**Kick-off: small six-axis industrial arm**

Our dealers sell to machine shops that load lathes and mills by hand. They have asked for a small jointed arm that one machine's operator can run. We plan 3,000 a year. Dealers install it and look after it.

**Work**
- Payload 8 kg, with its centre of mass up to 50 mm from the centre of the tool face in any direction.
- Reach 727 mm, from the first axis to the wrist centre.
- First axis at least ±150°, wrist bend at least ±120°.
- Every joint reaches at least 340°/s.
- Forearm and wrist pass through a door gap 140 mm wide.

**Interfaces**
- Tool face to ISO 9409-1-31.5-4-M5.
- The customer's slotted table offers four M8 slot nuts on a 234 × 152 mm rectangle. Screws must reach 11.5 mm into the slots.
- The mounting footprint stays within 300 × 220 mm. The cable connector may overhang at the rear.
- The controller stands in its own cabinet. It supplies 200 V three-phase and 24 V, and the arm may draw 1 kW in continuous work. One plug joins the two.
- Grippers need 17 signal wires and two 4 mm air lines, led inside the arm from the foot to the elbow.

**Surroundings and safety**
- Coolant, oil and chips all day: IP67.
- If power fails, the arm holds its posture with the full load, and it knows its position when power returns.
- The first three joints need mechanical end stops in case control is lost.

**Handling and service**
- Two people lift it onto the table: at most 42 kg with everything that bolts it down.
- A dealer's technician changes motors, wearing parts and wiring with hand tools, with the arm still on its table.

# The design

**What the stretched arm asks of each joint**

The axes are S (turret), L (shoulder), U (elbow), R (forearm roll), B (wrist bend) and T (tool flange). I divide the reach into a 40 mm forward offset at the turret, a 345 mm lower arm, and a forearm 340 mm long set 40 mm above the elbow: 40 + 345 + √(340² + 40²) = 727 mm. The tool face lies 80 mm beyond the wrist centre, so the load's centre can lie 130 mm beyond it.

The worst shoulder case is everything level. The load gives 8 × 9.81 × 0.817 = 64 N m. With estimated masses of 11, 3.2, 3.7 and 1.2 kg for lower arm, elbow, forearm and wrist, at about 0.16, 0.345, 0.54 and 0.71 m, the links add 56 N m, which makes 120 N m. The elbow needs about 48 N m, roll and bend about 11 N m, and the flange 8 × 9.81 × 0.05 = 4 N m.

**Where six motors fit**

A motor in line with each reducer is the obvious layout. At the shoulder the reducer takes 61 mm and the braked 600 W motor 140 mm. That is 201 mm across the joint, with the cable way still to find. I lay both the L and U motors across the lower arm instead and drive the joints by belts under its left cover. The motor axes are 64.5 mm apart, so the 60 mm frames clear by 4.5 mm. The shoulder barrel is then 120 mm wide and the elbow barrel 108 mm.

The lower arm is a fork at both ends. Drives enter through the left cheek. The right cheek carries a steel sleeve in a 50 × 65 × 7 mm bearing, and the harness passes through its 42 mm bore. A one-sided arm would lose this cable way and leave all tilt to the reducer bearing.

**Keeping the wrist narrow and free of wires**

A T motor in the wrist would move the flange out by its 82 mm length. The load alone would then ask 8 × 9.81 × 0.212 = 16.6 N m at B, whose unit is rated at 17, and wires would have to cross the bend. The B and T motors therefore lie across the forearm. B is driven by a belt, T by a belt, a cross shaft along the bend axis and a pair of mitre gears. Bending B turns T by a thirtieth, which the controller corrects.

**Torque needed and torque given**

All six joints use strain wave units, which are short and have little play. I allow 0.70 for the gear and 0.96 for the belt, together 0.67.

- S: a 400 W motor through 36/22 × 51 = 83.5 gives 1.27 × 83.5 × 0.67 = 71 N m lasting. Gravity asks nothing here; the unit's 200 N m peak accelerates the arm.
- L: 600 W through 94.5 gives 1.91 × 94.5 × 0.67 = 121 N m against 120. The unit is rated at 125, with a peak of 300.
- U: 400 W through 72.7 gives 62 N m; the unit's 55 governs, against 48.
- R and B: 150 W through 70 and 67 give 22 and 21 N m; the units' 17 governs, against 11.
- T: 150 W through 40, with 0.95 for the mitre pair, gives 12 N m; the unit's 10 governs, against 4.

The shoulder is the tight one. It can hold the stretched load, with 120 / 94.5 = 1.27 N m of the motor's 1.91, but acceleration there comes out of the peak, so the cycle's mean must stay lower. L is also the slowest joint: 385°/s needs 6,060 rpm of a 6,700 rpm motor. Its reducer input turns at 5,130 rpm, so that unit runs in oil.

**Six hollow castings**

Base, turret, lower arm, elbow, forearm and wrist are A356, gravity die cast with sand cores, heat treated to T6 and milled. At 3,000 a year permanent dies are justified. Pressure die casting can't hold the sand cores that these closed shapes need. Main walls are 5 mm, milled faces carry 2 mm of stock, and draft is 1.5°. The reducers of L, U and B enter from outside through a cheek, so each fork stays one piece and its paired bores can be machined in line.

The covers are open shells, so they are pressure die cast in A380 with 2.5 mm walls. Shafts, sleeves and tool flange are turned from C45. Motor plates are laser cut with slots, so that each motor slides to tension its belt. Brackets are stamped.

Two joints deserve a sum. At the L drive's 300 N m peak, the turret's twelve M5 screws on a 132 mm circle see about 2 × 300 / (12 × 0.066) = 760 N each, against some 6 kN of preload even at class 8.8. At B's 34 N m peak, two 4 mm dowels on a 22 mm circle would see 34,000 / (22 × 12.6) = 123 MPa of shear if they carried it alone. Whether the aluminium, into which they reach only 4.5 mm, would bear that has still to be worked out, as has the grip of the six M4 screws.

**Standing on a slotted table**

A 268 × 196 × 12 mm steel plate joins the slot nuts to the base, whose M10 screws stand on a 160 mm square. Two dowels return the arm to the same place after service.

**Coolant outside, grease inside**

O-rings close the reducer pilots and sleeves, and lip seals the turning joints of L, U and B. Covers lie on 2.4 mm closed-cell sponge, squeezed to 1.6 mm, a third of its thickness, against steel rings at the screws. A V-ring and a drain slot protect the S bearing. Screws whose threads pass through a sealed wall are precoated.

**A harness that twists**

The harness rises through the hollow S reducer, passes the right side of shoulder and elbow, and enters the forearm through the hollow R reducer. It is held on both sides of each joint and runs loose in braid between. S twists it by 170° over 420 mm, or 405° a metre; R by 190° over 315 mm, or 603° a metre, if the twist spreads evenly. If only the stretch on the axis twists, it is up to about twice that. It is a wearing part, whose life at this twist has to be tested before release. The forearm has its own harness, joined to the arm's by plugs under the elbow cover.

Motors are bought with spring-applied brakes and absolute encoders. A board behind the connector plate supplies the encoders, and a battery there keeps their turn counts.

**Stops in little room**

At S a tooth on the turret meets an ear on the base. At L and U a steel pin runs in a curved track with urethane plugs at its ends. All three act half a degree past the range.

**Building and servicing**

Base, turret and S drive are joined first and bolted to the plate. Lower arm, elbow and the finished forearm follow, then wiring, covers, grease and a leak test. L, U, B, T and R belts come off under side or rear covers. The S motor and belt are reached only from below, and that belt encloses the harness.

Stretched, L and U would need locks for 120 and 48 N m while their belts are off. Instead the gripper comes off and the arm is laid on its stops, with L 65° back and U 70° down. The forearm then lies almost level above the turret, with the elbow 313 mm behind the L axis. The links press L onto its stop with 9.81 × (11 × 0.145 + 3.2 × 0.313 + 3.7 × 0.115 − 1.2 × 0.054) = 29 N m, and U with 9.81 × (3.7 × 0.198 + 1.2 × 0.367) = 11.5 N m. A knock can lift them, but they fall back only onto the stops. If a dead motor can't drive its joint there, the controller releases that brake while two people guide the arm. The bare links ask at most 56 N m of them, or about 160 N at the elbow, besides the gear's friction.

**Check against the brief**

The model below has neither the full-speed end stops nor the base door asked for here yet. The end stops hold up its release, and so does the base door, as it alters a casting.

- Payload: met for holding. Lifting the stretched load leaves the L motor only about 1 N m, on estimated link masses and without its heat under the closed cover. The links must be weighed, and the working cycle is to be tested for that heat. The T unit's spline sits in a thin ring, so its rating is also to be tested.
- Reach: met, 727 mm.
- Ranges: met, S ±170° against ±150° and B ±135° against ±120°. Folded, the wrist can strike the turret or table inside the ranges, which the controller must prevent.
- Speed: met by calculation, 385°/s at the slowest joint against 340.
- Door gap: met, 121 mm of 140 over the forearm's accessory pads.
- Tool face, slot nuts, single plug, signal wires and air lines: met, with four M5 on 31.5 mm and a 40 mm pilot; M8 screws on 234 × 152 mm, 16 − 4.5 = 11.5 mm into the slots; one 62-contact plug; 17 wires and two 4 mm hoses to the elbow.
- Footprint: met, 268 × 196 mm within 300 × 220.
- Mass: met, 32 + 4.9 = 36.9 kg of 42 with the plate.
- Supply: 200 V met for the motors, 24 V for brakes and encoder board. The motors total 1.85 kW, so 1 kW can hold only as a mean over the cycle; to be tested.
- IP67: to be tested, first at the S joint, which needs a lip seal if water passes the V-ring and the unit's own seal.
- Power failure: met. The L brake holds 1.9 × 94.5 = 180 N m against 120, and the battery keeps position.
- End stops: missed at full speed, and not shown for a slow overrun until the motors' push on tooth, pins and plugs is worked out. At S, with an estimated 9 kg m² turning, ½ × 9 × 7.9² = 280 J would deform tooth and ear. At L the plugs are soft, and the lower arm lands on the turret's tooth about 4° past its forward range. The brief's ±150° frees 20° a side at S for a buffer with travel; buffer, tooth and ear must be sized for the 280 J and the motor's push. The L and U stops must likewise take their full-speed energy, which may cost range.
- Service on the table: missed for the S motor, belt, reducer and V-ring, which need the arm unbolted; met for the other motors and belts with the gripper taken off first, and at L and U with the arm laid on its stops, since no brake holds a joint with its belt off. Changing the other reducers, the lip seals, or the whole harness through the rear opening and the turret's hatch, is to be tested. The S motor and belt need a sealed door in the base's front wall, which costs stiffness; how a new belt gets round the harness has to be worked out. Question for the buyer: may the S reducer and V-ring be changed with the arm unbolted?
- Volume: the processes suit 3,000 a year.

design.py (build123d, millimetres) builds the pieces and their assembly, and ends with product, the parts list, where each made piece names the folder of its shop programs. Its other words: bodies: what moves as one, the first standing still; joins: how the copies of a body hold; joints: a tree, each at 0 in the pose drawn; stops: copies that meet at the end of a range; couples: gears, screws, belts and cables; order: each copy with the way it comes from, and how far; show: about six seconds of the product at work; stands: false if it is held, hung or bolted down; mounted: what a wall, door or bench holds; yearly: how many are made in a year; spec: the ratings, loads, sizes and flows of such a product; drives: what moves each axis; tools: tool points with their payload; harnesses: wires and cables with their ends, holds and runs, cut to length; tolerances: datums, sizes and fits that matter, by piece. Part 1 of 5:

FILE: design.py
"""Six-axis industrial robot arm: 8 kg payload, 727 mm reach, all drives and cables enclosed.

Axes, from the base out: S (turret), L (lower arm), U (elbow), R (forearm roll), B (wrist bend), T (tool flange).
"""
import math
from collections import defaultdict, namedtuple
from functools import cache
from itertools import accumulate

from build123d import *


# ---------------------------------------------------------------- skeleton
SHOULDER_X, SHOULDER_Z = 40, 330
LOWER_ARM, ELBOW_OFFSET, FOREARM, FLANGE_X = 345, 40, 340, 80
POSE = {"S": -19, "L": 35, "U": 18, "R": 1, "B": 37, "T": 0}  # from lower arm upright, forearm level; L, U, B count forward and down
RANGE = {"S": (-170, 170), "L": (-65, 145), "U": (-190, 70), "R": (-190, 190), "B": (-135, 135), "T": (-360, 360)}
# The ranges are the controller's. Padded stops lie just beyond both ends of S, L and U; R, B and T have none.
TABLE_L, TABLE_W, TABLE_T = 268, 196, 12
TABLE_SLOT = 11.5  # the plate's screws reach this far into the table's slots (size 8): past their 4.5 lip and right through M8 slot nuts

ON_TABLE = Pos(0, 0, TABLE_SLOT)
ON_BASE = ON_TABLE * Pos(0, 0, TABLE_T)
ON_TURRET = ON_BASE * Rot(0, 0, POSE["S"])
ON_ARM = ON_TURRET * Pos(SHOULDER_X, 0, SHOULDER_Z) * Rot(0, POSE["L"], 0)
ON_ELBOW = ON_ARM * Pos(0, 0, LOWER_ARM) * Rot(0, POSE["U"], 0)
ON_FOREARM = ON_ELBOW * Pos(0, 0, ELBOW_OFFSET) * Rot(POSE["R"], 0, 0)
ON_WRIST = ON_FOREARM * Pos(FOREARM, 0, 0) * Rot(0, POSE["B"], 0)
X, Y, Z = Vector(1, 0, 0), Vector(0, 1, 0), Vector(0, 0, 1)
SIDES = {"left": Y, "right": -Y}  # the drives are on the left, the cables on the right

# ---------------------------------------------------------------- outer shapes
WALL, COVER_WALL = 5, 2.5
STOCK, COVER_STOCK, PRINT = 2, 0.5, 25  # machining stock of castings and die castings, length of core prints
DRAFT = math.tan(math.radians(1.5))
GAP = 1.5  # between a fork's cheek and the link that turns in it
EDGE_BREAK = 0.3  # on every cut edge that a hand meets; on the castings it is milled but not drawn

FOOT_HALF, FOOT_T, FOOT_R, FOOT_BOLTS = 95, 15, 15, 160
FOOT_DOWELS, FOOT_DOWEL_D, FOOT_DOWEL_L = (64, 87), 6, 20  # a locating hole beside each bolt; two take dowels from the table plate
FOOT_PAD = (40, 63)  # the four feet begin this far from the middle
BASE_UNDER, BASE_TOP, DRUM_R = 8, 195, 80
BASE_CONE_R, BASE_FACET_TOP, TOWER_TOP = 113, 81, 202  # it is cast as high as the stop ear
SCOOP_FROM, SCOOP_R = 53, 34  # room for the foot bolts
REAR_X, REAR_HALF, REAR_EAVE, REAR_RIDGE = -89, 60, 162, 187  # connector box
STOP_EAR, STOP_EAR_HOLE = (-97, 12), (4.2, 4)  # end and width; the turret's lug meets it just past each end of S
DRAIN = (-24, 8)  # slot from the floor of the reducer's well to the outside: x, width
V_RING, V_RING_FITTED = (6, 6.8, 1.2), 9  # VA 95 keeps splashes from the S bearing: section, height of its body, lip; 11 high when free
FOOT_BADGE = (52, 19, 1)  # raised patch over the notch on each side: length, top, height

SKIRT_Z, LEDGE_Z, NECK_HALF = 196, 246, 58
BARREL_R, BARREL_HALF = 60, 60
TURRET_BACK = ((-90, 262), (0, 345))  # two points of the sloping back
LUG_UNDER, LUG_INSIDE, STOP_LUG_HALF = 190, 83.5, 6  # the lug's tooth hangs outside the base's rim
STOP_LUG = ((70, LUG_UNDER), (97, LUG_UNDER), (97, 203), (88, 218), (70, 226))
LUG_PAD = (10, 11, 2)  # urethane, on both flanks of the tooth
HATCH_LEVEL, HATCH_FRAME, HATCH_T = 35.5, 7, 5  # hand hole in the sloping back: its seat from the L axis, metal under it, cover
HATCH_OUTLINE = ((-42, 56), (42, 56), (42, 106), (26, 118), (-26, 118), (-42, 106))  # across the slope and down it
HATCH_OPENING, HATCH_SCREWS, HATCH_BUFFERS = (60, 42, 86), ((-36, 36), (63, 100)), ((-17, 17), (95,))  # opening: width, length, middle
TURRET_PAD_Z, TURRET_PAD_Y = 230, 83
FLANGE_RING_T, FLANGE_BOSS_H = 8, 9  # the ring that seats the S reducer, two walls thick as cast, and the thread bosses on it
RING_FEED_RIB = (14, 7)  # inside the drum, from the left pad, which carries a riser, down to that ring: width, height
BARREL_FEED_RIB = (20, 11)  # inside the barrel, from the wall under the riser to the heavy place between the stop track's ends: width, height
PAD_L, PAD_W, TURRET_PAD_HOLES, FORE_PAD_HOLES = 40, 20, 24, 20  # accessory pads, two M4 threads each

ARM_RIM, ARM_CROWN_INSET = 85, 36
ARM_COVER_H = {"right": 21, "left": 27}  # the left one stands over the belts
ARM_OUTLINE = ((0, -68), (34, -58), (56, -33), (65, 0), (57, 31), (38, 58), (23, 88), (15, 122), (13, 162), (13, 203), (15, 240), (26, 277),
               (43, 314), (51, 345), (44, 371), (25, 389), (0, 396), (-25, 389), (-45, 369), (-65, 328), (-81, 285), (-87, 242), (-89, 198),
               (-89, 148), (-88, 100), (-81, 46), (-70, 0), (-57, -37), (-34, -59))
LOWER_CROTCH = ((40, 157), (-18, 78), (-44, 76), (-130, 110))  # floors of the two forks, front to back
UPPER_CROTCH = ((34, 170), (0, 231), (-60, 232), (-130, 228))
ARM_GATE = Vector(-91, 0, 170)  # the flat where the casting was fed
DOME = ((0, 0), (0.04, 0.3), (0.18, 0.6), (0.5, 0.87), (1, 1))  # a cover's section: share of the way from rim to crown, share of its height

ELBOW_R, ELBOW_HALF, ELBOW_TOP, ELBOW_FRONT = 52, 54, 90, 44
ELBOW_SPLIT_X, ELBOW_SPLIT_TILT = -64, 12  # the rear cover's joint
ELBOW_SECTIONS = ((-20, -52), (12, -42), (ELBOW_FRONT, -8))  # x, underside
ELBOW_REAR_UNDER, ELBOW_COVER_H = -62, 40
ELBOW_RIB, ELBOW_EARS, ELBOW_PAD_Z = (33, 38), (-22, 40), 93  # accessory bosses: x, half spacing
ELBOW_LUG = (57, 7, 46)  # x, z, half length
NECK_R, NECK_X, FOREARM_X = 46, 72, 73

FORE_RIM, FORE_COVER_H, FORE_WINDOW_END = 36, 21, 234
FORE_CROTCH = (260, 26)  # floor of the fork: x, half height; it slopes back at 45 degrees above and below
FORE_HALF = ((90, 0), (90, 13), (93, 24), (108, 35), (138, 44), (175, 47), (215, 48), (255, 47), (288, 43), (318, 38), (340, 36), (358, 31), (371, 18), (376, 0))
FORE_SHANK = ((40, 0), (48, 32), (75, 45), (108, 46), (138, 47), *((x + (x > FOREARM) / 2, z and z + 0.5) for x, z in FORE_HALF[5:]))  # the casting, before its neck is rounded
FORE_FLARE = ((NECK_R, 86), (52, 108), (59, 138), (64, 190))  # radius, x
FORE_PADS = ((115, 23), (301, 23))  # x, height over the rim
NECK_HOLES, NECK_HOLE = ((90, -32, 34.5), (97, -32, 37)), (2, 2.5)  # two small blind holes in the forearm's neck; diameter, depth
NECK_HOLE_TILT = (42, -15, 0)  # they stand square to its flare
WRIST_R, WRIST_HALF, NOSE_R, NOSE_X = 34, 28, 33, 50
ARM_SCREWS = {"right": ((-63, -10), (41, 42), (6, 152), (28, 295), (-55, 330), (-83, 154))}  # cover screws, x and z
ARM_SCREWS["left"] = ((-67.5, 20), (-24, -58), (20, 76), *ARM_SCREWS["right"][2:])  # clear of the L reducer's flange
FORE_SCREWS = ((99, 0), (228, 42), (228, -42), (317, 32), (317, -32))
ELBOW_SCREWS = ((31, 82), (-31, 82), (37, -51), (-37, -51))
COVER_GRIP = 4  # metal under a cover screw's head
COVER_GASKET_T, COVER_GAP, COVER_GASKET_BAND = 2.4, 1.6, (0.3, 4.5)  # closed-cell sponge: free and squeezed; its edges from the rim
LIMITERS = {3: (3.2, 5), 4: (4.2, 6)}  # steel rings in the gaskets' eyes, on which the cover screws tighten: bore, outside
TABLE_SCREWS = (117, 76)  # M8, into the slot nuts of the table, which isn't part of the product
RATING_PLATE = (189, 38, 34, 47.5)  # x, length, width, level of its seat
AIR_PLUGS = ((147, -22), (158, -22))  # they open into the forearm for the leak test; no hose reaches them
GREASE_PLUG = (84, -13, 40)  # the R unit's inlet in the forearm's neck: x, y, level of its seat; the outlet lies opposite
PORT_PLATE = (27, 26, 13, 37)  # over the wrist's grease port: x, length, width, level of its seat
WRIST_OUTLET_Z = -32.5  # seat of the plug that lets old grease out of the mitre gears' room
NOSE_DIMPLES = (44, 22, 5, 22.5)  # in the wrist's flanks: x, z, diameter, level of their floors
USER_SOCKET_X = -19
AIR_PORTS = ((-84, 56), 148, 11)  # on the elbow cover's slope: x and z, the way they look, half spacing
AIR_BOSS = (40, 18, 7)  # length, width, thickness
HATCH_EARTH = (22, 73)  # the turret's earth screw stands in a corner of the hand hole
ELBOW_EARTHS, FORE_EARTH = [Vector(-30, y, 58) for y in (35, -35)], Vector(122, -32, -25)  # seats of the other earth screws
# At an axis's zero, a gauge pin lies in a slot of one link and enters a slot or hole of the next
HOME_PIN, HOME_DEPTH, HOME_R = 4, 2, {"S": 78, "L": 66, "U": 48.5, "R": 46, "B": 34.5, "T": 25}

# ---------------------------------------------------------------- drives
Bolts = namedtuple("Bolts", "circle count size")
Frame = namedtuple("Frame", "width flange pilot bolts shaft shaft_l brake encoder socket")
FRAME_60 = Frame(60, 7, 50, Bolts(70, 4, 5), 14, 30, 32, 20, 10)  # 60 mm servo flange
FRAME_40 = Frame(40, 5, 30, Bolts(46, 2, 4), 8, 18, 18, 14, 12)  # 40 mm servo flange
Motor = namedtuple("Motor", "frame stator torque brake amps grams")
MOTORS = {600: Motor(FRAME_60, 88, 1.91, 1.9, 4.4, (1050, 480, 400, 70)), 400: Motor(FRAME_60, 68, 1.27, 1.3, 2.5, (760, 360, 400, 70)),
          150: Motor(FRAME_40, 50, 0.48, 0.48, 1.4, (290, 115, 140, 30))}
Key = namedtuple("Key", "shaft width length sunk end edge")  # DIN 6885 A, square; sunk into the shaft, and this far from its end
KEYS, SHORT_KEY, KEY_PLAY = {14: Key(14, 5, 16, 3, 2, 0.3), 8: Key(8, 2, 8, 1.2, 1, 0.2)}, Key(8, 2, 6, 1.2, 1, 0.2), 0.2
PLAY, PRESS, SEAL_PRESS = 0.03, 0.02, 0.25  # a pilot is this much under its bore; a bearing ring and a lip seal are this much tight
PIN_M6, PIN_UNDER = 0.01, 0.03  # a dowel is this much over its size, and the hole that grips it is reamed this much under
SLIP = 0.015  # a sleeve's journal is ground to g5, so that it slides into its bearing by hand
RUN, SHAFT_PLAY = 0.4, 0.05
MOTOR_SOCKETS = ((10.4, 7.4, 6.2), (9.3, 4.7, 3.2))  # for Micro-Fit 2x3 and JST GH 6 plugs: length, width, depth
SET_SCREWS = {14: (4, 5), 8: (3, 4)}  # size and length, by shaft; they bear on the keys, and only hold the hubs endways

# A reducer's flange seats on z = 0, its body lies below, its output face at out_z and its shaft's end at tip.
# The units are built to order round gears of stock sizes and ratios, with cups of the full stock length.
# At L, U and B the flange is the circular spline, with its full stock section: it lies outside the cheek, and only the cup passes through the bore.
# The wrist is narrower than the stock ring, so T's spline is cut in the end of its body, where the lid stiffens it; it bears under half of B's peak.
# B has no bearing of its own: the wrist runs on the unit's body and on the sleeve opposite. The others have a crossed roller bearing behind the cup's floor.
# L runs in oil, which allows its 5100 rpm; the others run in grease. L, U, B and R have an inlet and an outlet; S and T are closed for life.
CupSet = namedtuple("CupSet", "ring cup boss")  # width of the circular spline, length of the cup beyond it, diameter of the cup's boss
CUP_SETS = {17: CupSet(6.5, 21.4, 28), 25: CupSet(10, 21.8, 40), 32: CupSet(14, 23.8, 52)}  # the stock rings are 60, 85 and 110 across
Reducer = namedtuple("Reducer", "size ratio flange flange_t bolts body depth out_d out_z out_bolts shaft bore tip lid spigot", defaults=(0, 0))
REDUCERS = {
    "S": Reducer(32, 50, 147, 11, Bolts(132, 12, 5), 115, 32.5, 97, 25, Bolts(72, 12, 5), 54, 36, 43),
    "L": Reducer(32, 80, 115, CUP_SETS[32].ring, Bolts(106, 12, 4), 96, 40.5, 80, -43, Bolts(46, 8, 8), 14, 0, 37, 4, 24),
    "U": Reducer(25, 50, 88, CUP_SETS[25].ring, Bolts(80, 12, 4), 72, 32.5, 60, -35, Bolts(42, 8, 6), 14, 0, 33, 4, 24),
    "R": Reducer(17, 50, 84, 7, Bolts(74, 12, 3), 64, 20, 54, 20, Bolts(43, 12, 3), 32, 19, 55.5),
    "B": Reducer(17, 50, 62, CUP_SETS[17].ring, Bolts(57, 12, 2.5), 52, 19.5, CUP_SETS[17].boss, -21.5, Bolts(22, 6, 4), 8, 0, 18.5, 4, 10),
    "T": Reducer(17, 30, 72, 10, Bolts(57, 8, 3), 50, 16, 44, 22, Bolts(31.5, 6, 3), 8, 0, -42),
}
S_GEAR, L_GEAR, U_GEAR, R_GEAR, B_GEAR, T_GEAR = REDUCERS.values()
T_BOLT_ANGLES = [lobe + turn for lobe in (90, 270) for turn in (-42, -14, 14, 42)]
FLANGE_SCREW_ANGLES = [gap + turn for gap in (90, 180, 270) for turn in (-14, 14)]
B_OUTPUT_ANGLES = range(80, 281, 40)  # the heads leave room for the T unit's mitre gear
B_DOWEL_ANGLES, B_DOWEL_D, B_DOWEL_L, B_DOWEL_PROUD = (-40, 40), 4, 10, 5.5  # two dowels on the same circle key the wrist to the cup's boss
B_DOWEL_HOLE = B_DOWEL_D + PIN_M6 + PLAY  # they are pressed into the bare wrist housing, to the ram's stop; the boss slides onto them with a pilot's play
WASHER_PLATE = (31, 5.7, 1.5)  # spring steel, under the heads: diameter, flat from the middle, thickness
OUTPUT_THREAD, OUTPUT_SPIGOT_L = {"S": 11.5, "L": 12, "U": 8.5, "R": 8, "B": 8, "T": 5}, 3
FLANGE_TURN = 15  # the L and U flange screws stand this far off the arm's axes
T_HOUSING = ((NOSE_R, 0), (T_GEAR.flange / 2, 5), (T_GEAR.flange / 2, 15), (NOSE_R, 15), (NOSE_R, 18), (32, 18), (32, 20.5), (31.5, 21))  # radius, z
O_RING_CORD, O_RING_GROOVE, O_RING_Z = 1.5, (1.25, 2), -2.5  # groove: depth, width
# R's grease passages cross its pilot between two O-rings. The inner one lies on a smaller step, and so passes their mouths untouched
R_STEP_D, R_STEP_Z, R_INNER_RING_Z = 62, -14.5, -17
FACE_RING_INSET = 5  # the bore of the O-ring in an output face is this much under the face's diameter
CUP_WALL, CUP_ROOM, CUP_BOSS_T = 1.2, 0.6, 7  # a flexspline's wall, the room that it flexes in, and its boss with the clamping ring
HOLLOW_LID, T_LID, T_NOSE = 7, 3, (20, 14)  # lids; the nose on T's lid holds the bearings of its input shaft: diameter, length

Tooth = namedtuple("Tooth", "pitch inside back height groove depth rim tip")  # inside, back: the belt's faces from its pitch line; tip: radius on a pulley's teeth
HTD_5M, HTD_3M = Tooth(5, 0.57, 1.2, 1.9, 3, 2.2, 2.5, 0.5), Tooth(3, 0.38, 0.8, 1.1, 2, 1.3, 1.5, 0.2)  # ISO 13050 H5M and H3M, grooves as wide as a stock cutter
Belt = namedtuple("Belt", "tooth width length driver driven edge", defaults=(1.5,))  # edge: the pulleys' teeth reach this far past the belt
BELTS = {"S": Belt(HTD_5M, 9, 245, 22, 36), "L": Belt(HTD_5M, 15, 390, 22, 26), "U": Belt(HTD_5M, 15, 450, 22, 32),
         "R": Belt(HTD_3M, 6, 234, 32, 44), "B": Belt(HTD_3M, 6, 450, 24, 32, 0.5), "T": Belt(HTD_3M, 6, 360, 24, 32, 0.5)}
WATTS = {"S": 400, "L": 600, "U": 400, "R": 150, "B": 150, "T": 150}
PULLEY_FLANGE, PULLEY_HUB = 1, 1.5  # a pulley's flanges and hub reach this far past its teeth in turn
HOLLOW_PULLEYS, SPIGOT_L = {"S": (39, Bolts(45, 6, 4)), "R": (21, Bolts(25.5, 6, 3))}, 2  # spigot and screws
MITRE_MODULE, MITRE_TEETH, MITRE_FACE, MITRE_HUB = 1, 20, 4, 15
MITRE_FRONT, MITRE_SCREW, MITRE_BACK = 8, 14, 16  # from the point where the two axes meet
MITRE_SET_SCREW = (3, 3)  # size and length; it turns just outside the mouth of the wrist sleeve
MITRE_SHIM = (8, 14, 1)  # DIN 988, behind each hub: picked from 0.5 to 1.5 by the gauged depth of its shoulder, for 0.05 to 0.1 of backlash
MITRE_SHOULDER = MITRE_BACK + MITRE_SHIM[2]
MITRE_FLANK = ((0.92, -1.4), (0.88, -0.6), (0.72, 0), (0.3, 1))  # at the heel: half thickness, height over the pitch cone


def pitch_radius(belt, teeth):
    return teeth * belt.tooth.pitch / (2 * math.pi)


def span(belt):
    """Centre distance of a belt's pulleys, and the angle of its runs to the line between them."""
    small, large, apart = pitch_radius(belt, belt.driver), pitch_radius(belt, belt.driven), belt.length / 2
    for _ in range(20):
        slant = math.asin((large - small) / apart)
        apart = (belt.length - small * (math.pi - 2 * slant) - large * (math.pi + 2 * slant)) / (2 * math.cos(slant))
    return apart, slant


# Where the drives sit in their links
S_SEAT_Z, S_DECK_Z, S_PLATE_Z, S_BELT_Z, S_MOTOR_X = 205, 170, 138, 156, span(BELTS["S"])[0]
ARM_MOTOR_Y, ARM_BELT_Y, ARM_MOTOR_X = 78, 98.5, -41
L_MOTOR_Z = math.sqrt(span(BELTS["L"])[0] ** 2 - ARM_MOTOR_X ** 2)
U_MOTOR_Z = LOWER_ARM - math.sqrt(span(BELTS["U"])[0] ** 2 - ARM_MOTOR_X ** 2)
R_PLATE_X, R_BELT_X, R_MOTOR_Z = 3, 13, ELBOW_OFFSET - span(BELTS["R"])[0]
FORE_BELT_Y = 50.5  # the B unit and both motor plates seat level with the forearm's rims
B_MOTOR_X, T_MOTOR_X = FOREARM - span(BELTS["B"])[0], FOREARM - span(BELTS["T"])[0]
OUTPUT_WALL = {"S": 10, "L": 8, "U": 7, "R": 6, "B": 7}  # the wall that each output face is bolted to


def arm_seat(gear):
    """Where the L or U unit seats in the left cheek; its flange ends level with the rim."""
    return ARM_RIM - gear.flange_t


def arm_output(gear):
    return arm_seat(gear) + gear.out_z


Slide = namedtuple("Slide", "thickness along across travel screw ear")  # a motor plate and its slots; ear: metal outside a slot's middle
SLIDE_60, SLIDE_40, SLIDE_R = Slide(5, (-9, 9), 36, 3, 4, 6), Slide(4, (0,), 28, 3, 4, 6), Slide(4, (-14,), 25, 2, 5, 5)
SLIDE_EAR_L = 7
R_PLATE_END, R_PLATE_BRACKET = 33, 26  # the R motor's plate carries a cable bracket

SUPPORT_BEARING, SEAL_W = (50, 65, 7), 8  # 6810 bearing and lip seal on the cable side of L and U
SUPPORT_BORE, SUPPORT_OD, SUPPORT_W = SUPPORT_BEARING
SUPPORT_DEPTH = SEAL_W + 1 + SUPPORT_W
SLEEVE_BORE, SLEEVE_PILOT, SLEEVE_FLANGE, SLEEVE_T, SLEEVE_OUT, SLEEVE_BOLTS = 42, 66, 82, 4, 9, Bolts(74, 6, 4)
B_BEARING, WRIST_BEARING, CROSS_BEARING = (50, 62, 6), (25, 37, 7), (8, 16, 5)  # 6710, 6805 and 688: bore, outside, width
B_SEAL, WRIST_SEAL = (B_GEAR.body, B_BEARING[1], 5), (28, WRIST_BEARING[1], 4)  # each runs on the shoulder behind its bearing's inner ring
WRIST_BEARING_Y = 22.5  # the outer faces of the wrist's two bearings
WRIST_SHIM_T = 0.5  # under the sleeve's flange: picked from 0.1 to 0.9, so that the wrist has 0 to 0.05 of end play
WRIST_SLEEVE_Y = FORE_RIM + WRIST_SHIM_T
WRIST_SLEEVE_PILOT, WRIST_SLEEVE_FLANGE, WRIST_SLEEVE_T, WRIST_SLEEVE_BOLTS = 38, 54, 6, Bolts(46, 4, 3)
WRIST_SHOULDER_L = WRIST_SLEEVE_Y - WRIST_BEARING_Y
WRIST_SLEEVE_L = WRIST_SHOULDER_L + WRIST_BEARING[2]
CROSS_SPACER, CROSS_COLLAR, CROSS_SHAFT_L, WRIST_SLEEVE_LIP = (15.9, 13, 10), (10, 2), 46.5, (12, 3.5)  # diameters, then length
CROSS_SEAL = (8, 12, 3)  # in the sleeve's lip, between the greased gears and the dry belt
TOOL_CIRCLE, TOOL_PILOT, TOOL_RECESS, TOOL_PIN, TOOL_D = 31.5, 40, 20, 5, 50  # ISO 9409-1-31.5-4-M5
TOOL_T, TOOL_PILOT_L, TOOL_SPIGOT = FLANGE_X - NOSE_X - T_GEAR.out_z, 6, 16

# ---------------------------------------------------------------- cable way and connections
Liner = namedtuple("Liner", "outside bore flange length screws draft root")  # screws: their distance from the axis; draft in degrees; root: radius under the flange
LINERS, LINER_T = {"S": Liner(34, 30, 68, 102, 28, 1, 1.2), "R": Liner(17.5, 15, 50, 88, 19, 0.5, 0.8)}, 2.5  # the wrist harness's plugs pass the R liner one by one
BRACKET_T, BRACKET_W, BRACKET_HOLES, BRACKET_HEEL, BRACKET_REACH = 1.5, 22, 12, 5, 10.5
Upright = namedtuple("Upright", "height ties slots")  # of a cable bracket: where its ties and its slots stand
UPRIGHTS = {"Cable bracket": Upright(31, (9, 25), (16,)), "Long cable bracket": Upright(48, (25, 42), (16, 34))}
CLIP_W, CLIP_T, CLIP_GRIP, CLIP_LEG, CLIP_SEAT_Y = 10, 1.2, 2.6, 8, -76
CLIPS = ((13, -28, 80, -1), (12, -17, 172, 1))  # bundle, x and z in the lower arm, side of the screw
BRACKET_BEND, BRACKET_NOTCH, BRACKET_SLOT = 1.5, (3, 5), (10, 3)  # for cable ties along and across: depth, width; length, width
BASE_BRACKET_AT = (-38, 10)
BOTTOM_T, PLATE_T, GASKET_T, GASKET_GAP, TAG_T = 3, 4, 1.2, 1, 1.5
BOTTOM_OPENING, BOTTOM_COVER = (-66, 82, -51, 51), (-78, 94, -61, 61)
BOTTOM_SCREWS = [(x, way * y) for x, y in ((-72, 32), (-28, 56), (44, 56), (88, 32)) for way in (1, -1)]
REAR_OPENING = (-46, 46, 28, 150)  # y, z
REAR_PLATE = ((-59, 18), (59, 18), (59, 150), (45, 164), (-45, 164), (-59, 150))
REAR_SCREWS = [(way * y, z) for y, z in ((53, 25), (53, 90), (42, 157)) for way in (1, -1)]
CONNECTOR_Z, CONNECTOR_CUTOUT, CONNECTOR_SCREWS, CONNECTOR_BODY = 72, (35, 65), (32, 83), (43, 73)  # heavy-duty connector, size 10B
CONNECTOR_H, CONNECTOR_FLANGE, CONNECTOR_INSERT = 28, (93, 4), (34, 57, 11)
HOOD_L, HOOD_NECK, GLAND_END, ROBOT_CABLE_D = 31, (38, 45), (71, 101), 20  # neck: diameter, end; ends of the gland's nut and clamp
HOOD_RIM, HOOD_WAIST = 5, 58  # it narrows from its rim
REAR_SOCKET, REAR_AIR, EARTH_AT = (34, 94), ((34, 44), (34, 66)), (-33, 56)
BATTERY_D, BATTERY_L, BATTERY_Y, BATTERY_CLIP = 15, 52, -6, (-26, 110)  # it lies on the connector plate, under the board
BOARD_L, BOARD_W, BOARD_T, BOARD_Z, BOARD_HOLES, STANDOFF_L = 88, 34, 1.6, 130, (81, 26), 20
BOARD_R, BOARD_HOLE = 2, 3.2
SOCKET_THREAD, AIR_THREAD, SOCKET_L, FITTING_L, PLUG_L = (16, 1.5), (10, 1), 15, 8, 5

# ---------------------------------------------------------------- stops of L and U
# A steel pin in one cheek of the fork runs in a track in the barrel's end, with a row of urethane plugs at each end.
Track = namedtuple("Track", "way radius pin length seat plug plugs")  # seat: the y at which the pin's hole begins
TRACKS = {"L": Track(-Y, 50, 12, 35, ARM_RIM, 14, 3), "U": Track(Y, 44.5, 8, 30, arm_seat(U_GEAR), 10, 2)}
TRACK_DEPTH, PLUG_SQUEEZE, STOP_PIN_IN = 10, 0.4, 9  # a pin reaches this far into its track
OVERRUN = 0.5  # degrees from the end of a range to its plug
BUFFER_D, BUFFER_H, BUFFER_STUD = 20, 10, (6, 6)  # rearward, buffers share the blow: two on the turret's hatch, one in the elbow's fork
U_BUFFER = Vector(-70, 0, 230)

CAP_HEADS = {2.5: (4.5, 2), 3: (5.5, 2.5), 4: (7, 3), 5: (8.5, 4), 6: (10, 5), 8: (13, 6), 10: (16, 8)}  # ISO 4762: head, key
BUTTON_HEADS = {3: (5.7, 1.65, 2), 4: (7.6, 2.2, 2.5)}  # ISO 7380: head, height, key
WASHERS = {4: (4.3, 9, 0.8), 10: (10.5, 20, 2)}  # ISO 7089


# ---------------------------------------------------------------- modelling helpers
def facing(at, way, across=None):
    """The plane through a point that looks along way."""
    return Plane(origin=at, z_dir=way, x_dir=across or (Y if abs(Vector(way).X) > 0.5 else X))


def side(y, x=0, z=0):
    """A plane across the arm at y, with the arm's x and z as its own x and y; it looks along -y."""
    return facing((x, y, z), -Y)


def ring(plane, diameter, count, start=0):
    """Evenly spaced points on a circle in the plane."""
    return [plane.from_local_coords(polar(diameter / 2, start + 360 * k / count)) for k in range(count)]


def grid(plane, along, across):
    return [plane.from_local_coords((a, b)) for a in along for b in across]


def both(size):
    return -size, size


def mirrored(half):
    """A whole outline from its upper half."""
    return (*((x, -z) for x, z in half), *half[-2:0:-1])


def polar(radius, degrees):
    return radius * math.cos(math.radians(degrees)), radius * math.sin(math.radians(degrees))


def corners(x0, x1, y0, y1):
    return [(x0, y0), (x1, y0), (x1, y1), (x0, y1)]


def tangents(points):
    """The way a smooth closed outline runs at each of its points."""
    steps = [Vector(b) - Vector(a) for a, b in zip((points[-1], *points), (*points, points[0]))]
    return [(a / a.length ** 2 + b / b.length ** 2).normalized() for a, b in zip(steps, steps[1:])]


def inset(points, by):
    """The points of a smooth anticlockwise outline, moved inward."""
    return [(x - by * run.Y, y + by * run.X) for (x, y), run in zip(points, tangents(points))]


def curved(plane, points, like):
    """A face bounded by a closed spline. Sections of one loft are paced like the same outline."""
    pace = [0, *accumulate(math.dist(a, b) for a, b in zip(like, (*like[1:], like[0])))]
    spots = [plane.from_local_coords(at) for at in points]
    first, *_, final = tangents(spots)
    speed = math.dist(points[0], points[-1]) / math.dist(like[0], like[-1])
    return Face(Wire([Edge.make_spline(spots, [first * speed, final * speed], periodic=True, parameters=pace, scale=False)]))


def cornered(plane, points, radius=0):
    """A polygon with rounded corners."""
    with BuildSketch() as outline:
        Polygon(*points, align=None)
        if radius:
            fillet(outline.vertices(), radius)
    return plane * outline.face()


def prism(plane, points, height, radius=0):
    return Solid.extrude(cornered(plane, points, radius), plane.z_dir * height)


def lofted(faces, ruled=False):
    return Solid.make_loft([face.outer_wire() for face in faces], ruled)


def turned(points, plane=Plane.XY):
    """A body of revolution about the plane's normal, from (radius, height) points."""
    return plane * Solid.revolve(cornered(Plane.XZ, points), 360, Axis.Z)


def post(plane, diameter, height, taper=0):
    """A round boss that stands on the plane and narrows by taper a side."""
    return turned([(0, 0), (diameter / 2, 0), (diameter / 2 - taper, height), (0, height)], plane)


def barrel(radius, half, x=0, z=0):
    """A drum across the arm, with draft from its middle."""
    return turned([(0, -half), (radius, -half), (radius + half * DRAFT, 0), (radius, half), (0, half)], side(0, x, z))


def pad(plane, length, width, depth, flare=0.1):
    """A round-ended pad whose top lies in the plane; it widens toward its root."""
    faces = []
    for drop in (0, depth):
        with BuildSketch() as outline:
            SlotOverall(length + 2 * flare * drop, width + 2 * flare * drop)
        faces.append(plane.offset(-drop) * outline.face())
    return lofted(faces)


def cross_bar(x0, x1, z0, z1, half, radius=0):
    """A bar across the arm, with draft from its middle."""
    return lofted([cornered(side(y), corners(x0 - more, x1 + more, z0 - more, z1 + more), radius and radius + more) for y, more in ((-half, 0), (0, 0.8), (half, 0))], ruled=True)


def slab(outline, half, shrink=0, beyond=0):
    """A link's side outline carried across the arm, with draft from the middle to the rims at +-half."""
    reach = half + beyond
    return lofted([curved(side(y), inset(outline, shrink - (half - abs(y)) * DRAFT), outline) for y in (-reach, 0, reach)], ruled=True)


def dome(rim, crown, height, wall=0, lean=0, ramp=0):
    """A cover's body over the plane z = 0, with stock on its rim; with wall, the room inside it.

    lean: the crown rises along y. ramp: toward this y the side turns from a dome into a straight slope.
    """
    edge, faces = inset(rim, 1.2 * wall), []
    for inward, up in DOME:
        level = up * (height - wall) if up else -COVER_STOCK
        shares = [inward + (0.85 * (up - inward) * max(b, 0) / ramp if ramp else 0) for _, b in edge]
        points = [(a + (c - a) * inward, b + (d - b) * share) for (a, b), (c, d), share in zip(edge, crown, shares)]
        faces.append(curved(Plane.XY, [(a, b, level + up * lean * b) for a, b in points], rim))
    return lofted(faces)


def creases(part, edges):
    """Those edges at which two faces meet at an angle."""
    def is_sharp(edge):
        normals = [face.normal_at(edge @ 0.5) for face in part.faces() if edge in face.edges()]
        return len(normals) == 2 and normals[0].get_angle(normals[1]) > 10
    return [edge for edge in edges if is_sharp(edge)]


def forked(body, gaps, blend):
    """A link with the gaps of its forks cut out, and their edges rounded."""
    with BuildPart() as link:
        add(body)
        for gap in gaps:
            add(gap, mode=Mode.SUBTRACT)
            fillet(creases(link.part, [edge for edge in link.edges() if gap.distance_to(edge @ 0.5) < 0.01]), blend)
    return link.part


# A machined feature. way: toward the tool; at: the middles of its mouths; size: a diameter, or (length, width, corner radius);
# cored: the diameter that is open beforehand. Kinds: face, pocket, bore (a fit, with a lead-in), spot (flat drill), drill, ream, tap,
# slot (round ends; size along x and y) and track (size: radius, width, first angle, arc).
LEAD_IN, DRILL_POINT, JIG_DRILL_POINT = 0.5, 140, 118
Cut = namedtuple("Cut", "kind way at size depth cored pitch point", defaults=(0, 0, DRILL_POINT))
PITCH = {2.5: 0.45, 3: 0.5, 4: 0.7, 5: 0.8, 6: 1, 8: 1.25, 10: 1.5}
CLEARANCE = {2.5: 2.9, 3: 3.4, 4: 4.5, 5: 5.5, 6: 6.6, 8: 9, 10: 12}


def point_length(diameter, angle=DRILL_POINT):
    return diameter / 2 / math.tan(math.radians(angle / 2))


def tap_drill(cut):
    """Diameter and depth of the hole under a thread."""
    pitch = cut.pitch or PITCH[cut.size]
    return cut.size - pitch, cut.depth + 3 * pitch


def cutter(cut):
    """What one cut takes away, below the plane z = 0."""
    if cut.kind in ("slot", "track"):
        with BuildSketch() as outline:
            if cut.kind == "slot":
                SlotOverall(max(cut.size), min(cut.size), 90 * (cut.size[1] > cut.size[0]))
            else:
                radius, width, first, arc = cut.size
                SlotArc(Edge.make_circle(radius, start_angle=first, end_angle=first + arc), width)
        return Solid.extrude(outline.face(), -Z * cut.depth)
    if isinstance(cut.size, tuple):
        length, width, radius = cut.size
        return prism(Plane.XY, corners(*both(length / 2), *both(width / 2)), -cut.depth, radius)
    r, depth = cut.size / 2, cut.depth
    mouth = [(r + LEAD_IN, 0), (r, -LEAD_IN)] if cut.kind == "bore" else [(r, 0)]
    if cut.kind == "tap":
        core, deep = tap_drill(cut)
        floor = [(core / 2, -depth), (core / 2, -deep), (0, -deep - point_length(core))]
    else:
        floor = [(0, -depth - point_length(cut.size, cut.point) * (cut.kind in ("drill", "ream")))]
    return turned([(0, 0), *mouth, (r, -depth), *floor])


def machine(cuts):
    """Takes the cuts out of the part that is being built, in their order."""
    for cut in cuts.values():
        tool = cutter(cut)
        with Locations(*(facing(at, cut.way) for at in cut.at)):
            add(tool, clean=False, mode=Mode.SUBTRACT)


def machined(blank, cuts, cores=()):
    """A finished piece: its blank, less the cores that hollow it, less its cuts."""
    with BuildPart() as piece:
        add(blank)
        for core in cores:
            add(core, mode=Mode.SUBTRACT)
        machine(cuts)
    return piece.part


def revolved(points):
    """A piece that is all one turned outline."""
    with BuildPart() as piece:
        with BuildSketch(Plane.XZ):
            Polygon(*points, align=None)
        revolve(axis=Axis.Z)
    return piece.part


def turned_cut(kind, plane, top, floor, size, cored=0):
    """A cut on the plane's own axis, between two levels over it."""
    return Cut(kind, plane.z_dir, [plane.offset(top).origin], size, top - floor, cored)


def tapped_ring(plane, bolts, depth, start=0):
    return Cut("tap", plane.z_dir, ring(plane, bolts.circle, bolts.count, start), bolts.size, depth)


def drilled_ring(plane, bolts, depth, start=0):
    return Cut("drill", plane.z_dir, ring(plane, bolts.circle, bolts.count, start), CLEARANCE[bolts.size], depth + 0.5)


def home_slot(way, at, along, length, depth=HOME_DEPTH):
    return Cut("slot", way, [at], (length, HOME_PIN) if facing(at, way).x_dir == along else (HOME_PIN, length), depth)


def track_ends(axis, behind):
    """Where a plug lies at either end, behind so many others, as angles on the barrel's end."""
    track, (low, high) = TRACKS[axis], RANGE[axis]
    beyond = OVERRUN + 2 * math.degrees(math.asin((track.pin + track.plug) / 4 / track.radius) + behind * math.asin((track.plug + 0.1) / 2 / track.radius))
    return 90 * track.way.Y - high - beyond, 90 * track.way.Y - low + beyond


def track_cut(axis, centre, half):
    track, (first, final) = TRACKS[axis], track_ends(axis, TRACKS[axis].plugs - 1)
    return Cut("track", track.way, [centre + track.way * half], (track.radius, track.plug - PLUG_SQUEEZE, first, final - first), TRACK_DEPTH)


def cast_track(cut):
    """The groove that the die leaves where a track is milled."""
    radius, width, first, arc = cut.size
    floor, mouth = width / 2 - STOCK, width / 2 - STOCK + 0.5
    section = [(radius - floor, STOCK - cut.depth), (radius + floor, STOCK - cut.depth), (radius + mouth, STOCK), (radius - mouth, STOCK)]
    with BuildPart() as groove:
        revolve(cornered(Plane.XZ, section), Axis.Z, arc)
        draft([face for face in groove.faces().filter_by(GeomType.PLANE) if abs(face.normal_at().Z) < 0.1], Plane.XY.offset(STOCK), -3)
    return facing(cut.at[0], cut.way).location * Rot(0, 0, first) * groove.part


# ---------------------------------------------------------------- base
# Each link is a skin, less the cores that hollow it, less its machined cuts.
def base_tower(wall=0):
    """A cone cut to four facets, with a scoop over each foot bolt. Its top is milled down later."""
    low, top = FOOT_HALF - wall, BASE_FACET_TOP - wall
    scoop = lofted([cornered(Plane.XY.offset(z), corners(*[SCOOP_FROM - wall - z / 55, 2 * FOOT_HALF] * 2), SCOOP_R + wall) for z in (0, BASE_TOP + 5)])
    with BuildPart() as tower:
        add(turned([(0, FOOT_T), (BASE_CONE_R - wall, FOOT_T), (DRUM_R - wall, TOWER_TOP), (0, TOWER_TOP)]))
        loft([cornered(Plane.XY.offset(z), corners(-h, h, -h, h)) for z, h in ((FOOT_T, low), (TOWER_TOP, top))], mode=Mode.INTERSECT)
        with PolarLocations(0, 4):
            add(scoop, mode=Mode.SUBTRACT)
    return tower.part


def rear_box(wall=0):
    half, ridge, eave = REAR_HALF - wall, REAR_RIDGE - wall, REAR_EAVE - wall
    back = REAR_X + 2 * wall if wall else REAR_X - STOCK
    with BuildPart() as box:
        with BuildSketch(Plane.YZ.offset(back)) as outline:
            Polygon((-half - 4, BASE_UNDER), (half + 4, BASE_UNDER), (half, eave), (half - 30, ridge), (30 - half, ridge), (-half, eave), align=None)
            fillet(outline.vertices().sort_by(Axis.Y)[2:], 26 - wall)
        extrude(amount=-back - 40)
    return box.part


@cache
def base_skin():
    (ear_end, ear_w), (badge_l, badge_top, badge_h) = STOP_EAR, FOOT_BADGE
    with BuildPart() as skin:
        loft([cornered(Plane.XY.offset(z), corners(-h, h, -h, h), FOOT_R) for z, h in ((-STOCK, FOOT_HALF + 0.5), (FOOT_T, FOOT_HALF))])
        add(base_tower())
        add(rear_box())
        scoops = [e for e in skin.edges().filter_by_position(Axis.Z, FOOT_T - 0.1, FOOT_T + 0.1) if max(abs(e.center().X), abs(e.center().Y)) < FOOT_HALF - 5]
        fillet(creases(skin.part, scoops), 3)
        loft([cornered(Plane.XY.offset(z), corners(ear_end - out, WALL - DRUM_R + out, *both(ear_w / 2 + out)), 4 + out)
              for z, out in ((REAR_RIDGE - 1, (TOWER_TOP - REAR_RIDGE) * DRAFT), (TOWER_TOP, 0))])
        loft([cornered(Plane.XY.offset(z), corners(*both(badge_l / 2 + out), *both(FOOT_HALF + badge_h + out / 4)), 2) for z, out in ((0, 2), (badge_top, 0))])
    return skin.part


@cache
def base_cores():
    floor, roof, under = FOOT_T + 3, S_DECK_Z - STOCK, Plane.XY.offset(-PRINT)
    well_r, pilot_r, hole_r = S_GEAR.flange / 2 - 1, S_GEAR.out_d / 2 - STOCK, S_GEAR.shaft / 2 + 3
    with BuildPart() as room:
        add(base_tower(WALL))
        add(rear_box(WALL))
        add(prism(Plane.XY.offset(floor), corners(REAR_X + 2 * WALL, FOOT_HALF, *both(FOOT_HALF)), roof - floor), mode=Mode.INTERSECT)  # leaves a land all round the rear opening
        for way in (1, -1):  # ledges for the motor plate
            ledge = corners(S_MOTOR_X - 14, S_MOTOR_X + 14, *sorted((way * (SLIDE_60.across - 5), way * (SLIDE_60.across + 5))))
            add(prism(Plane.XY.offset(S_PLATE_Z - STOCK), ledge, 40, 4.5), mode=Mode.SUBTRACT)
        add(prism(under, corners(*BOTTOM_OPENING), PRINT + floor + 1, 10))
        for x, y in ((FOOT_PAD[0], FOOT_HALF + PRINT), (FOOT_HALF + PRINT, FOOT_PAD[1])):  # relief between the feet
            add(prism(under, corners(-x, x, -y, y), PRINT + BASE_UNDER - STOCK))
        add(prism(Plane.YZ.offset(-FOOT_HALF - STOCK), corners(*REAR_OPENING), 24, 8))
        add(turned([(0, roof - 1), (hole_r, roof - 1), (hole_r, S_OUT_Z + STOCK), (pilot_r, S_OUT_Z + STOCK), (pilot_r, S_WELL_Z + STOCK), (well_r, S_WELL_Z + STOCK),
                    (well_r, BASE_TOP + PRINT), (0, BASE_TOP + PRINT)]))
    return [room.part]


DOWN = facing((0, 0, 0), -Z)
S_OUT_Z, S_WELL_Z = S_SEAT_Z - S_GEAR.out_z, S_SEAT_Z - S_GEAR.flange_t - V_RING_FITTED
FOOT_SEAT = FOOT_T - 2
BASE_CUTS = {
    "locating holes": Cut("ream", Z, grid(Plane.XY.offset(FOOT_T), *map(both, FOOT_DOWELS)), FOOT_DOWEL_D, FOOT_T + STOCK + 1),
    "feet": turned_cut("face", DOWN, STOCK, 0, (200, 200, 0)),
    "bottom cover seat": turned_cut("pocket", DOWN, STOCK - BASE_UNDER, -BASE_UNDER, (216, 2 * FOOT_PAD[1] - 1, 10)),
    "bottom cover threads": Cut("tap", -Z, [(x, y, BASE_UNDER) for x, y in BOTTOM_SCREWS], 4, 5),
    "output screw seats": Cut("spot", -Z, ring(Plane.XY.offset(S_DECK_Z - STOCK), *S_GEAR.out_bolts[:2]), 10, STOCK),
    "motor ledges": Cut("spot", -Z, grid(facing((S_MOTOR_X, 0, S_PLATE_Z - STOCK), -Z), (0,), both(SLIDE_60.across - 10)), 38, STOCK),
    "motor plate threads": Cut("tap", -Z, grid(facing((S_MOTOR_X, 0, S_PLATE_Z), -Z), SLIDE_60.along, both(SLIDE_60.across)), 4, 9.5),
    "top": turned_cut("pocket", Plane.XY, TOWER_TOP, BASE_TOP, 2 * DRUM_R + 4, S_GEAR.flange + 2),
    "reducer well": turned_cut("pocket", Plane.XY, TOWER_TOP, S_WELL_Z, S_GEAR.flange + 2, S_GEAR.shaft + 6),
    "output pilot": turned_cut("bore", Plane.XY, S_WELL_Z, S_OUT_Z, S_GEAR.out_d, S_GEAR.shaft + 6),
    "output holes": drilled_ring(Plane.XY.offset(S_OUT_Z), S_GEAR.out_bolts, OUTPUT_WALL["S"] + STOCK),
    "foot bolt seats": Cut("spot", Z, grid(Plane.XY.offset(FOOT_T), both(FOOT_BOLTS / 2), both(FOOT_BOLTS / 2)), 22, FOOT_T - FOOT_SEAT),
    "foot bolt holes": Cut("drill", -Z, grid(DOWN, both(FOOT_BOLTS / 2), both(FOOT_BOLTS / 2)), CLEARANCE[10], FOOT_T + 1),
    "ear hole": Cut("drill", Z, [(STOP_EAR[0] + STOP_EAR[1] / 2, 0, TOWER_TOP)], *STOP_EAR_HOLE),
    "drain": Cut("slot", Z, [(DRAIN[0], DRUM_R - 4, TOWER_TOP)], (DRAIN[1], 24), TOWER_TOP - S_WELL_Z),
    "home slot": home_slot(Z, (0, HOME_R["S"], BASE_TOP), Y, 14),
    "connector plate seat": Cut("pocket", -X, [(-FOOT_HALF - 1, 0, 101)], (150, 169, 10), FOOT_HALF + 1 + REAR_X),
    "connector plate threads": Cut("tap", -X, [(REAR_X, y, z) for y, z in REAR_SCREWS], 4, 6),
}


def make_base():
    return machined(base_skin(), BASE_CUTS, base_cores())

# ---------------------------------------------------------------- turret
def turret_neck(wall, start):
    """The drum, flattened between the lower arm's cheeks and sloped at the back."""
    (x0, z0), (x1, z1) = TURRET_BACK
    drops = [(y, 1.4 * wall + 2 * DRAFT * abs(y)) for y in (-DRUM_R, 0, DRUM_R)]
    with BuildPart() as neck:
        add(post(facing(Z * start, Z, -X), 2 * (DRUM_R - wall), z1 - 2 * wall - start))
        loft([cornered(side(y), [(x0, z0 - drop), (x1 + 9, z1 + 8 - drop), (x0, z1 + 20)]) for y, drop in drops], ruled=True, mode=Mode.SUBTRACT)
        for way in (1, -1):
            flank = ((NECK_HALF - wall, LEDGE_Z + 2 - wall), (110, LEDGE_Z - 6 - wall), (110, 400), (NECK_HALF - wall, 400))
            add(prism(Plane.YZ.offset(-100), [(way * y, z) for y, z in flank], 200, 8 + wall), mode=Mode.SUBTRACT)
    return neck.part


@cache
def turret_skin():
    with BuildPart() as skin:
        add(turret_neck(0, SKIRT_Z - STOCK))
        shoulders = [e for e in skin.edges() if LEDGE_Z - 8 < e.center().Z < TURRET_BACK[1][1] - 1 and abs(e.center().Y) > 1]
        fillet(creases(skin.part, shoulders), 4)
        add(barrel(BARREL_R, BARREL_HALF + STOCK, SHOULDER_X, SHOULDER_Z))
        collar = [e for e in skin.edges().filter_by_position(Axis.Y, *both(BARREL_HALF)) if math.dist(tuple(e @ 0.5)[::2], (SHOULDER_X, SHOULDER_Z)) < BARREL_R + 2]
        fillet(creases(skin.part, collar), 3)
        lug = prism(side(STOP_LUG_HALF), [(x, z - STOCK * (z == LUG_UNDER)) for x, z in STOP_LUG], 2 * STOP_LUG_HALF)
        add(lug.fillet(2.5, [e for e in lug.edges() if e.center().X > DRUM_R and e.center().Z > LUG_UNDER]))
        for way in (Y, -Y):
            add(pad(facing(way * TURRET_PAD_Y + Z * TURRET_PAD_Z, way), PAD_L, PAD_W, 8))
        add(cast_track(track_cut("L", SHOULDER.origin, BARREL_HALF)), mode=Mode.SUBTRACT)
    return skin.part


def barrel_room(axis, gear, wall, half, radius):
    """The hollow of a barrel between the wall for its reducer and the boss for its support bearing; the axis looks toward the reducer."""
    inner_wall, boss_end = arm_output(gear) - wall - STOCK, SUPPORT_DEPTH + 4 - half
    opening, end_wall = SUPPORT_OD / 2 - 2 - STOCK, TRACK_DEPTH + 4 - half
    return turned([(0, inner_wall), (radius - 4, inner_wall), (radius, inner_wall - 4), (radius, end_wall + 3), (radius - 3, end_wall),
                   (SUPPORT_OD / 2 + 7, end_wall), (SUPPORT_OD / 2 + 4, boss_end), (opening, boss_end), (opening, -half - PRINT), (0, -half - PRINT)], axis)


def reducer_recess(axis, gear, half):
    floor = arm_output(gear) + STOCK
    return post(axis.offset(floor), gear.body + 2 - 2 * STOCK, half + PRINT - floor)


def barrel_cuts(axis, gear, wall, half, radius):
    """Both ends of a barrel: the reducer's recess, and the seat of the support bearing and seal, which is bored in line with the hole for the reducer's spigot."""
    out, back, end = arm_output(gear), facing(axis.origin, -axis.z_dir), 2 * radius + 4
    return {
        "drive end": turned_cut("pocket", axis, half + STOCK, half, end, gear.body - 2),
        "reducer recess": turned_cut("pocket", axis, half, out + STOCK, gear.body + 2, gear.body - 2),
        "recess floor": turned_cut("pocket", axis, out + STOCK, out, gear.body + 2),
        "output pilot": turned_cut("bore", axis, out, out - wall - STOCK - 0.5, gear.spigot),
        "output holes": drilled_ring(axis.offset(out), gear.out_bolts, wall + STOCK, 180 / gear.out_bolts.count),
        "cable end": turned_cut("pocket", back, half + STOCK, half, end, SUPPORT_OD - 8),
        "cable opening": turned_cut("pocket", back, half, half - SUPPORT_DEPTH - 5, SUPPORT_OD - 4, SUPPORT_OD - 8),
        "bearing seat": turned_cut("bore", back, half, half - SUPPORT_DEPTH, SUPPORT_OD - PRESS, SUPPORT_OD - 4),
        "output screw seats": Cut("spot", back.z_dir, ring(axis.offset(out - wall - STOCK), *gear.out_bolts[:2], 180 / gear.out_bolts.count),
                                  1.5 * gear.out_bolts.size + 2, STOCK),
    }


SHOULDER = facing((SHOULDER_X, 0, SHOULDER_Z), Y)
BACK_SLOPE = Vector(TURRET_BACK[1]) - Vector(TURRET_BACK[0])
HATCH = facing(SHOULDER.origin, Vector(-BACK_SLOPE.Y, 0, BACK_SLOPE.X).normalized()).offset(HATCH_LEVEL)
TURRET_EARTH = HATCH.from_local_coords((*HATCH_EARTH, -HATCH_FRAME - 1))


@cache
def turret_cores():
    skirt_r, bore_r, ring_top = S_GEAR.flange / 2 + 1 - STOCK, S_GEAR.body / 2 - STOCK, S_SEAT_Z + FLANGE_RING_T
    with BuildPart() as room:
        add(turret_neck(WALL, ring_top))
        with PolarLocations(0, S_GEAR.bolts.count):  # a boss over each flange thread ties the ring to the wall
            add(pad(facing((S_GEAR.bolts.circle / 2 + 5, 0, ring_top + FLANGE_BOSS_H), Z), 20, 10, FLANGE_BOSS_H + 1), mode=Mode.SUBTRACT)
        feed_w, feed_h = RING_FEED_RIB
        add(prism(Plane.XY.offset(S_SEAT_Z), corners(*both(feed_w / 2), DRUM_R - WALL - feed_h, DRUM_R), TURRET_PAD_Z - S_SEAT_Z, 3), mode=Mode.SUBTRACT)
        for way, level, radius in ((Y, arm_output(L_GEAR) - OUTPUT_WALL["L"] - STOCK, BARREL_R - 4), (-Y, BARREL_HALF - SUPPORT_DEPTH - 4, SUPPORT_OD / 2 + 8),
                                   (-Y, BARREL_HALF - TRACK_DEPTH - 4, BARREL_R + 1)):
            add(post(facing(SHOULDER.origin, way).offset(level), 2 * radius, 40), mode=Mode.SUBTRACT)
        add(post(facing(SHOULDER.origin + Vector(0, NECK_HALF - 2 * WALL, -HOME_R["L"]), Y), 12, 2 * WALL), mode=Mode.SUBTRACT)
        width, length, middle = HATCH_OPENING
        frame = prism(HATCH, corners(*both(NECK_HALF), middle - length, middle + length), -HATCH_FRAME)
        add(frame - prism(HATCH, corners(*both(width / 2 - STOCK), middle - length / 2 + STOCK, middle + length / 2 - STOCK), -HATCH_FRAME, 8), mode=Mode.SUBTRACT)
        add([post(facing(at, -HATCH.z_dir), 10, 12) for at in grid(HATCH, *HATCH_SCREWS)], mode=Mode.SUBTRACT)
        add(barrel_room(SHOULDER, L_GEAR, OUTPUT_WALL["L"], BARREL_HALF, BARREL_R - WALL))
        (rib_w, rib_h), drive_wall = BARREL_FEED_RIB, side(arm_output(L_GEAR), SHOULDER_X, SHOULDER_Z)
        toward_abutment = Plane(drive_wall.location * Rot(0, 0, sum(track_ends("L", 0)) / 2 + 180))
        add(prism(toward_abutment, corners(BARREL_R - WALL - rib_h, BARREL_R, *both(rib_w / 2)), arm_output(L_GEAR) + BARREL_HALF, 4), mode=Mode.SUBTRACT)
        add(pad(facing(TURRET_EARTH + Y * 8, HATCH.z_dir).offset(STOCK), 28, 12, 10, 0), mode=Mode.SUBTRACT)
        add(turned([(0, SKIRT_Z - PRINT), (skirt_r, SKIRT_Z - PRINT), (skirt_r, S_SEAT_Z - STOCK), (bore_r, S_SEAT_Z - STOCK), (bore_r, ring_top + 1), (0, ring_top + 1)]))
    return [room.part, reducer_recess(SHOULDER, L_GEAR, BARREL_HALF)]


TURRET_CUTS = {
    "stop tooth": Cut("face", -Z, [(LUG_INSIDE, 0, LUG_UNDER - STOCK)], (36, 20, 0), STOCK),
    "skirt": turned_cut("pocket", DOWN, -LUG_UNDER, -SKIRT_Z, 2 * LUG_INSIDE, S_GEAR.flange),
    "flange seat": turned_cut("pocket", DOWN, -SKIRT_Z, -S_SEAT_Z, S_GEAR.flange + 2, S_GEAR.body - 2 * STOCK),
    "reducer bore": turned_cut("bore", DOWN, -S_SEAT_Z, -S_SEAT_Z - FLANGE_RING_T - 1, S_GEAR.body, S_GEAR.body - 2 * STOCK),
    "flange threads": tapped_ring(DOWN.offset(-S_SEAT_Z), S_GEAR.bolts, 10.5),
    **barrel_cuts(SHOULDER, L_GEAR, OUTPUT_WALL["L"], BARREL_HALF, BARREL_R),
    "stop track": track_cut("L", SHOULDER.origin, BARREL_HALF),
    "S home slot": home_slot(-Z, (0, HOME_R["S"], SKIRT_Z), Y, 14),
    "L home hole": Cut("ream", Y, [SHOULDER.origin + Vector(0, NECK_HALF, -HOME_R["L"])], HOME_PIN, WALL),
    "hatch seat": Cut("pocket", HATCH.z_dir, [HATCH.from_local_coords((0, HATCH_OUTLINE[0][1] + 40, 3))], (88, 84, 10), 3),
    "hand hole": Cut("pocket", HATCH.z_dir, [HATCH.from_local_coords((0, HATCH_OPENING[2]))], (*HATCH_OPENING[:2], 10), HATCH_FRAME + 1),
    "hatch threads": Cut("tap", HATCH.z_dir, grid(HATCH, *HATCH_SCREWS), 4, 7),
    "earth thread": Cut("tap", HATCH.z_dir, [TURRET_EARTH], 4, 9.5),
    **{f"{name} pad threads": Cut("tap", way, grid(facing(way * TURRET_PAD_Y + Z * TURRET_PAD_Z, way), both(TURRET_PAD_HOLES / 2), (0,)), 4, 11)
       for name, way in SIDES.items()},
}


def make_turret():
    return machined(turret_skin(), TURRET_CUTS, turret_cores())


# ---------------------------------------------------------------- lower arm
ARM_JOINTS = {"L": (L_GEAR, 0, BARREL_HALF), "U": (U_GEAR, LOWER_ARM, ELBOW_HALF)}  # reducer, z, half width of the barrel in the fork


def fork_gap(floor, far, half, root, wall=0):
    """The room between a fork's cheeks, from its floor to far along z; with wall, the metal round it too."""
    with BuildPart() as gap:
        with BuildSketch(side(half + wall)) as outline:
            Polygon(*floor, (floor[-1][0], far), (95, far), (95, floor[0][1]), align=None)
            fillet([v for v in outline.vertices() if (round(v.X), round(v.Y)) in floor[:-1]], 24)
            if wall:
                offset(amount=wall, kind=Kind.INTERSECTION)
        extrude(amount=2 * (half + wall), dir=-Y)
        fillet([e for e in gap.edges() if abs(e.center().Y) > half - 1], root + wall)
    return gap.part


def arm_gaps(wall=0):
    return [fork_gap(LOWER_CROTCH, -95, BARREL_HALF + GAP, 10, wall), fork_gap(UPPER_CROTCH, LOWER_ARM + 80, ELBOW_HALF + GAP, 14, wall)]


@cache
def arm_skin():
    return forked(slab(ARM_OUTLINE, ARM_RIM, beyond=STOCK), arm_gaps(), 4)


@cache
def arm_cores():
    window = FRAME_60.width / 2 + 2
    with BuildPart() as room:
        add(slab(ARM_OUTLINE, ARM_RIM, WALL, PRINT))
        add(arm_gaps(WALL), mode=Mode.SUBTRACT)
        for gear, z, half in ARM_JOINTS.values():  # seats of the reducers and the sleeves
            add(post(side(arm_seat(gear) + STOCK, 0, z), gear.flange + 18, arm_seat(gear) + STOCK - half), mode=Mode.SUBTRACT)
            add(post(side(-half, 0, z), SLEEVE_FLANGE + 14, SLEEVE_OUT + STOCK), mode=Mode.SUBTRACT)
        for x0, x1 in ((-100, ARM_MOTOR_X - window), (ARM_MOTOR_X + window, 30)):  # ledges for the motor plates
            add(prism(side(ARM_MOTOR_Y + STOCK), corners(x0, x1, L_MOTOR_Z - 22, U_MOTOR_Z + 22), 11), mode=Mode.SUBTRACT)
        for name, way in SIDES.items():
            for x, z in ARM_SCREWS[name]:
                on_ledge = name == "left" and L_MOTOR_Z < z < U_MOTOR_Z
                add(post(facing(Vector(x, 0, z) + way * (ARM_RIM + STOCK), -way), 11, 12 if on_ledge else 30, -1), mode=Mode.SUBTRACT)
        add([pad(facing(clip_screw(*clip) + Vector(3 * clip[3], -STOCK), -Y), 20, 12, 14) for clip in CLIPS], mode=Mode.SUBTRACT)
        add(post(facing(stop_pin("L") - Y * STOCK, Y), 2.5 * TRACKS["L"].pin, ARM_RIM - BARREL_HALF), mode=Mode.SUBTRACT)
        add(post(facing(U_BUFFER, -Z), 14, 10), mode=Mode.SUBTRACT)
    return [room.part]


def stop_pin(axis):
    """The mouth of a stop pin's hole."""
    track, (_, z, _) = TRACKS[axis], ARM_JOINTS[axis]
    return Z * (z - track.radius) + track.way * track.seat


def clip_screw(bundle, x, z, way):
    return Vector(x + way * (bundle / 2 + CLIP_LEG), CLIP_SEAT_Y, z)


def cheek_cuts(name, gear, z, half):
    drive, cable, sleeve_seat = facing(Z * z, Y), facing(Z * z, -Y), half + SLEEVE_OUT
    return {
        f"{name} flange seat": turned_cut("pocket", drive, ARM_RIM, arm_seat(gear), gear.flange + 1.5),
        f"{name} reducer bore": turned_cut("bore", drive, arm_seat(gear), half, gear.body),
        f"{name} flange threads": tapped_ring(drive.offset(arm_seat(gear)), gear.bolts, 11.5, FLANGE_TURN),
        f"{name} sleeve seat": turned_cut("pocket", cable, ARM_RIM, sleeve_seat, SLEEVE_FLANGE + 2),
        f"{name} sleeve bore": turned_cut("bore", cable, sleeve_seat, half, SLEEVE_PILOT),
        f"{name} sleeve threads": tapped_ring(cable.offset(sleeve_seat), SLEEVE_BOLTS, 9),
    }
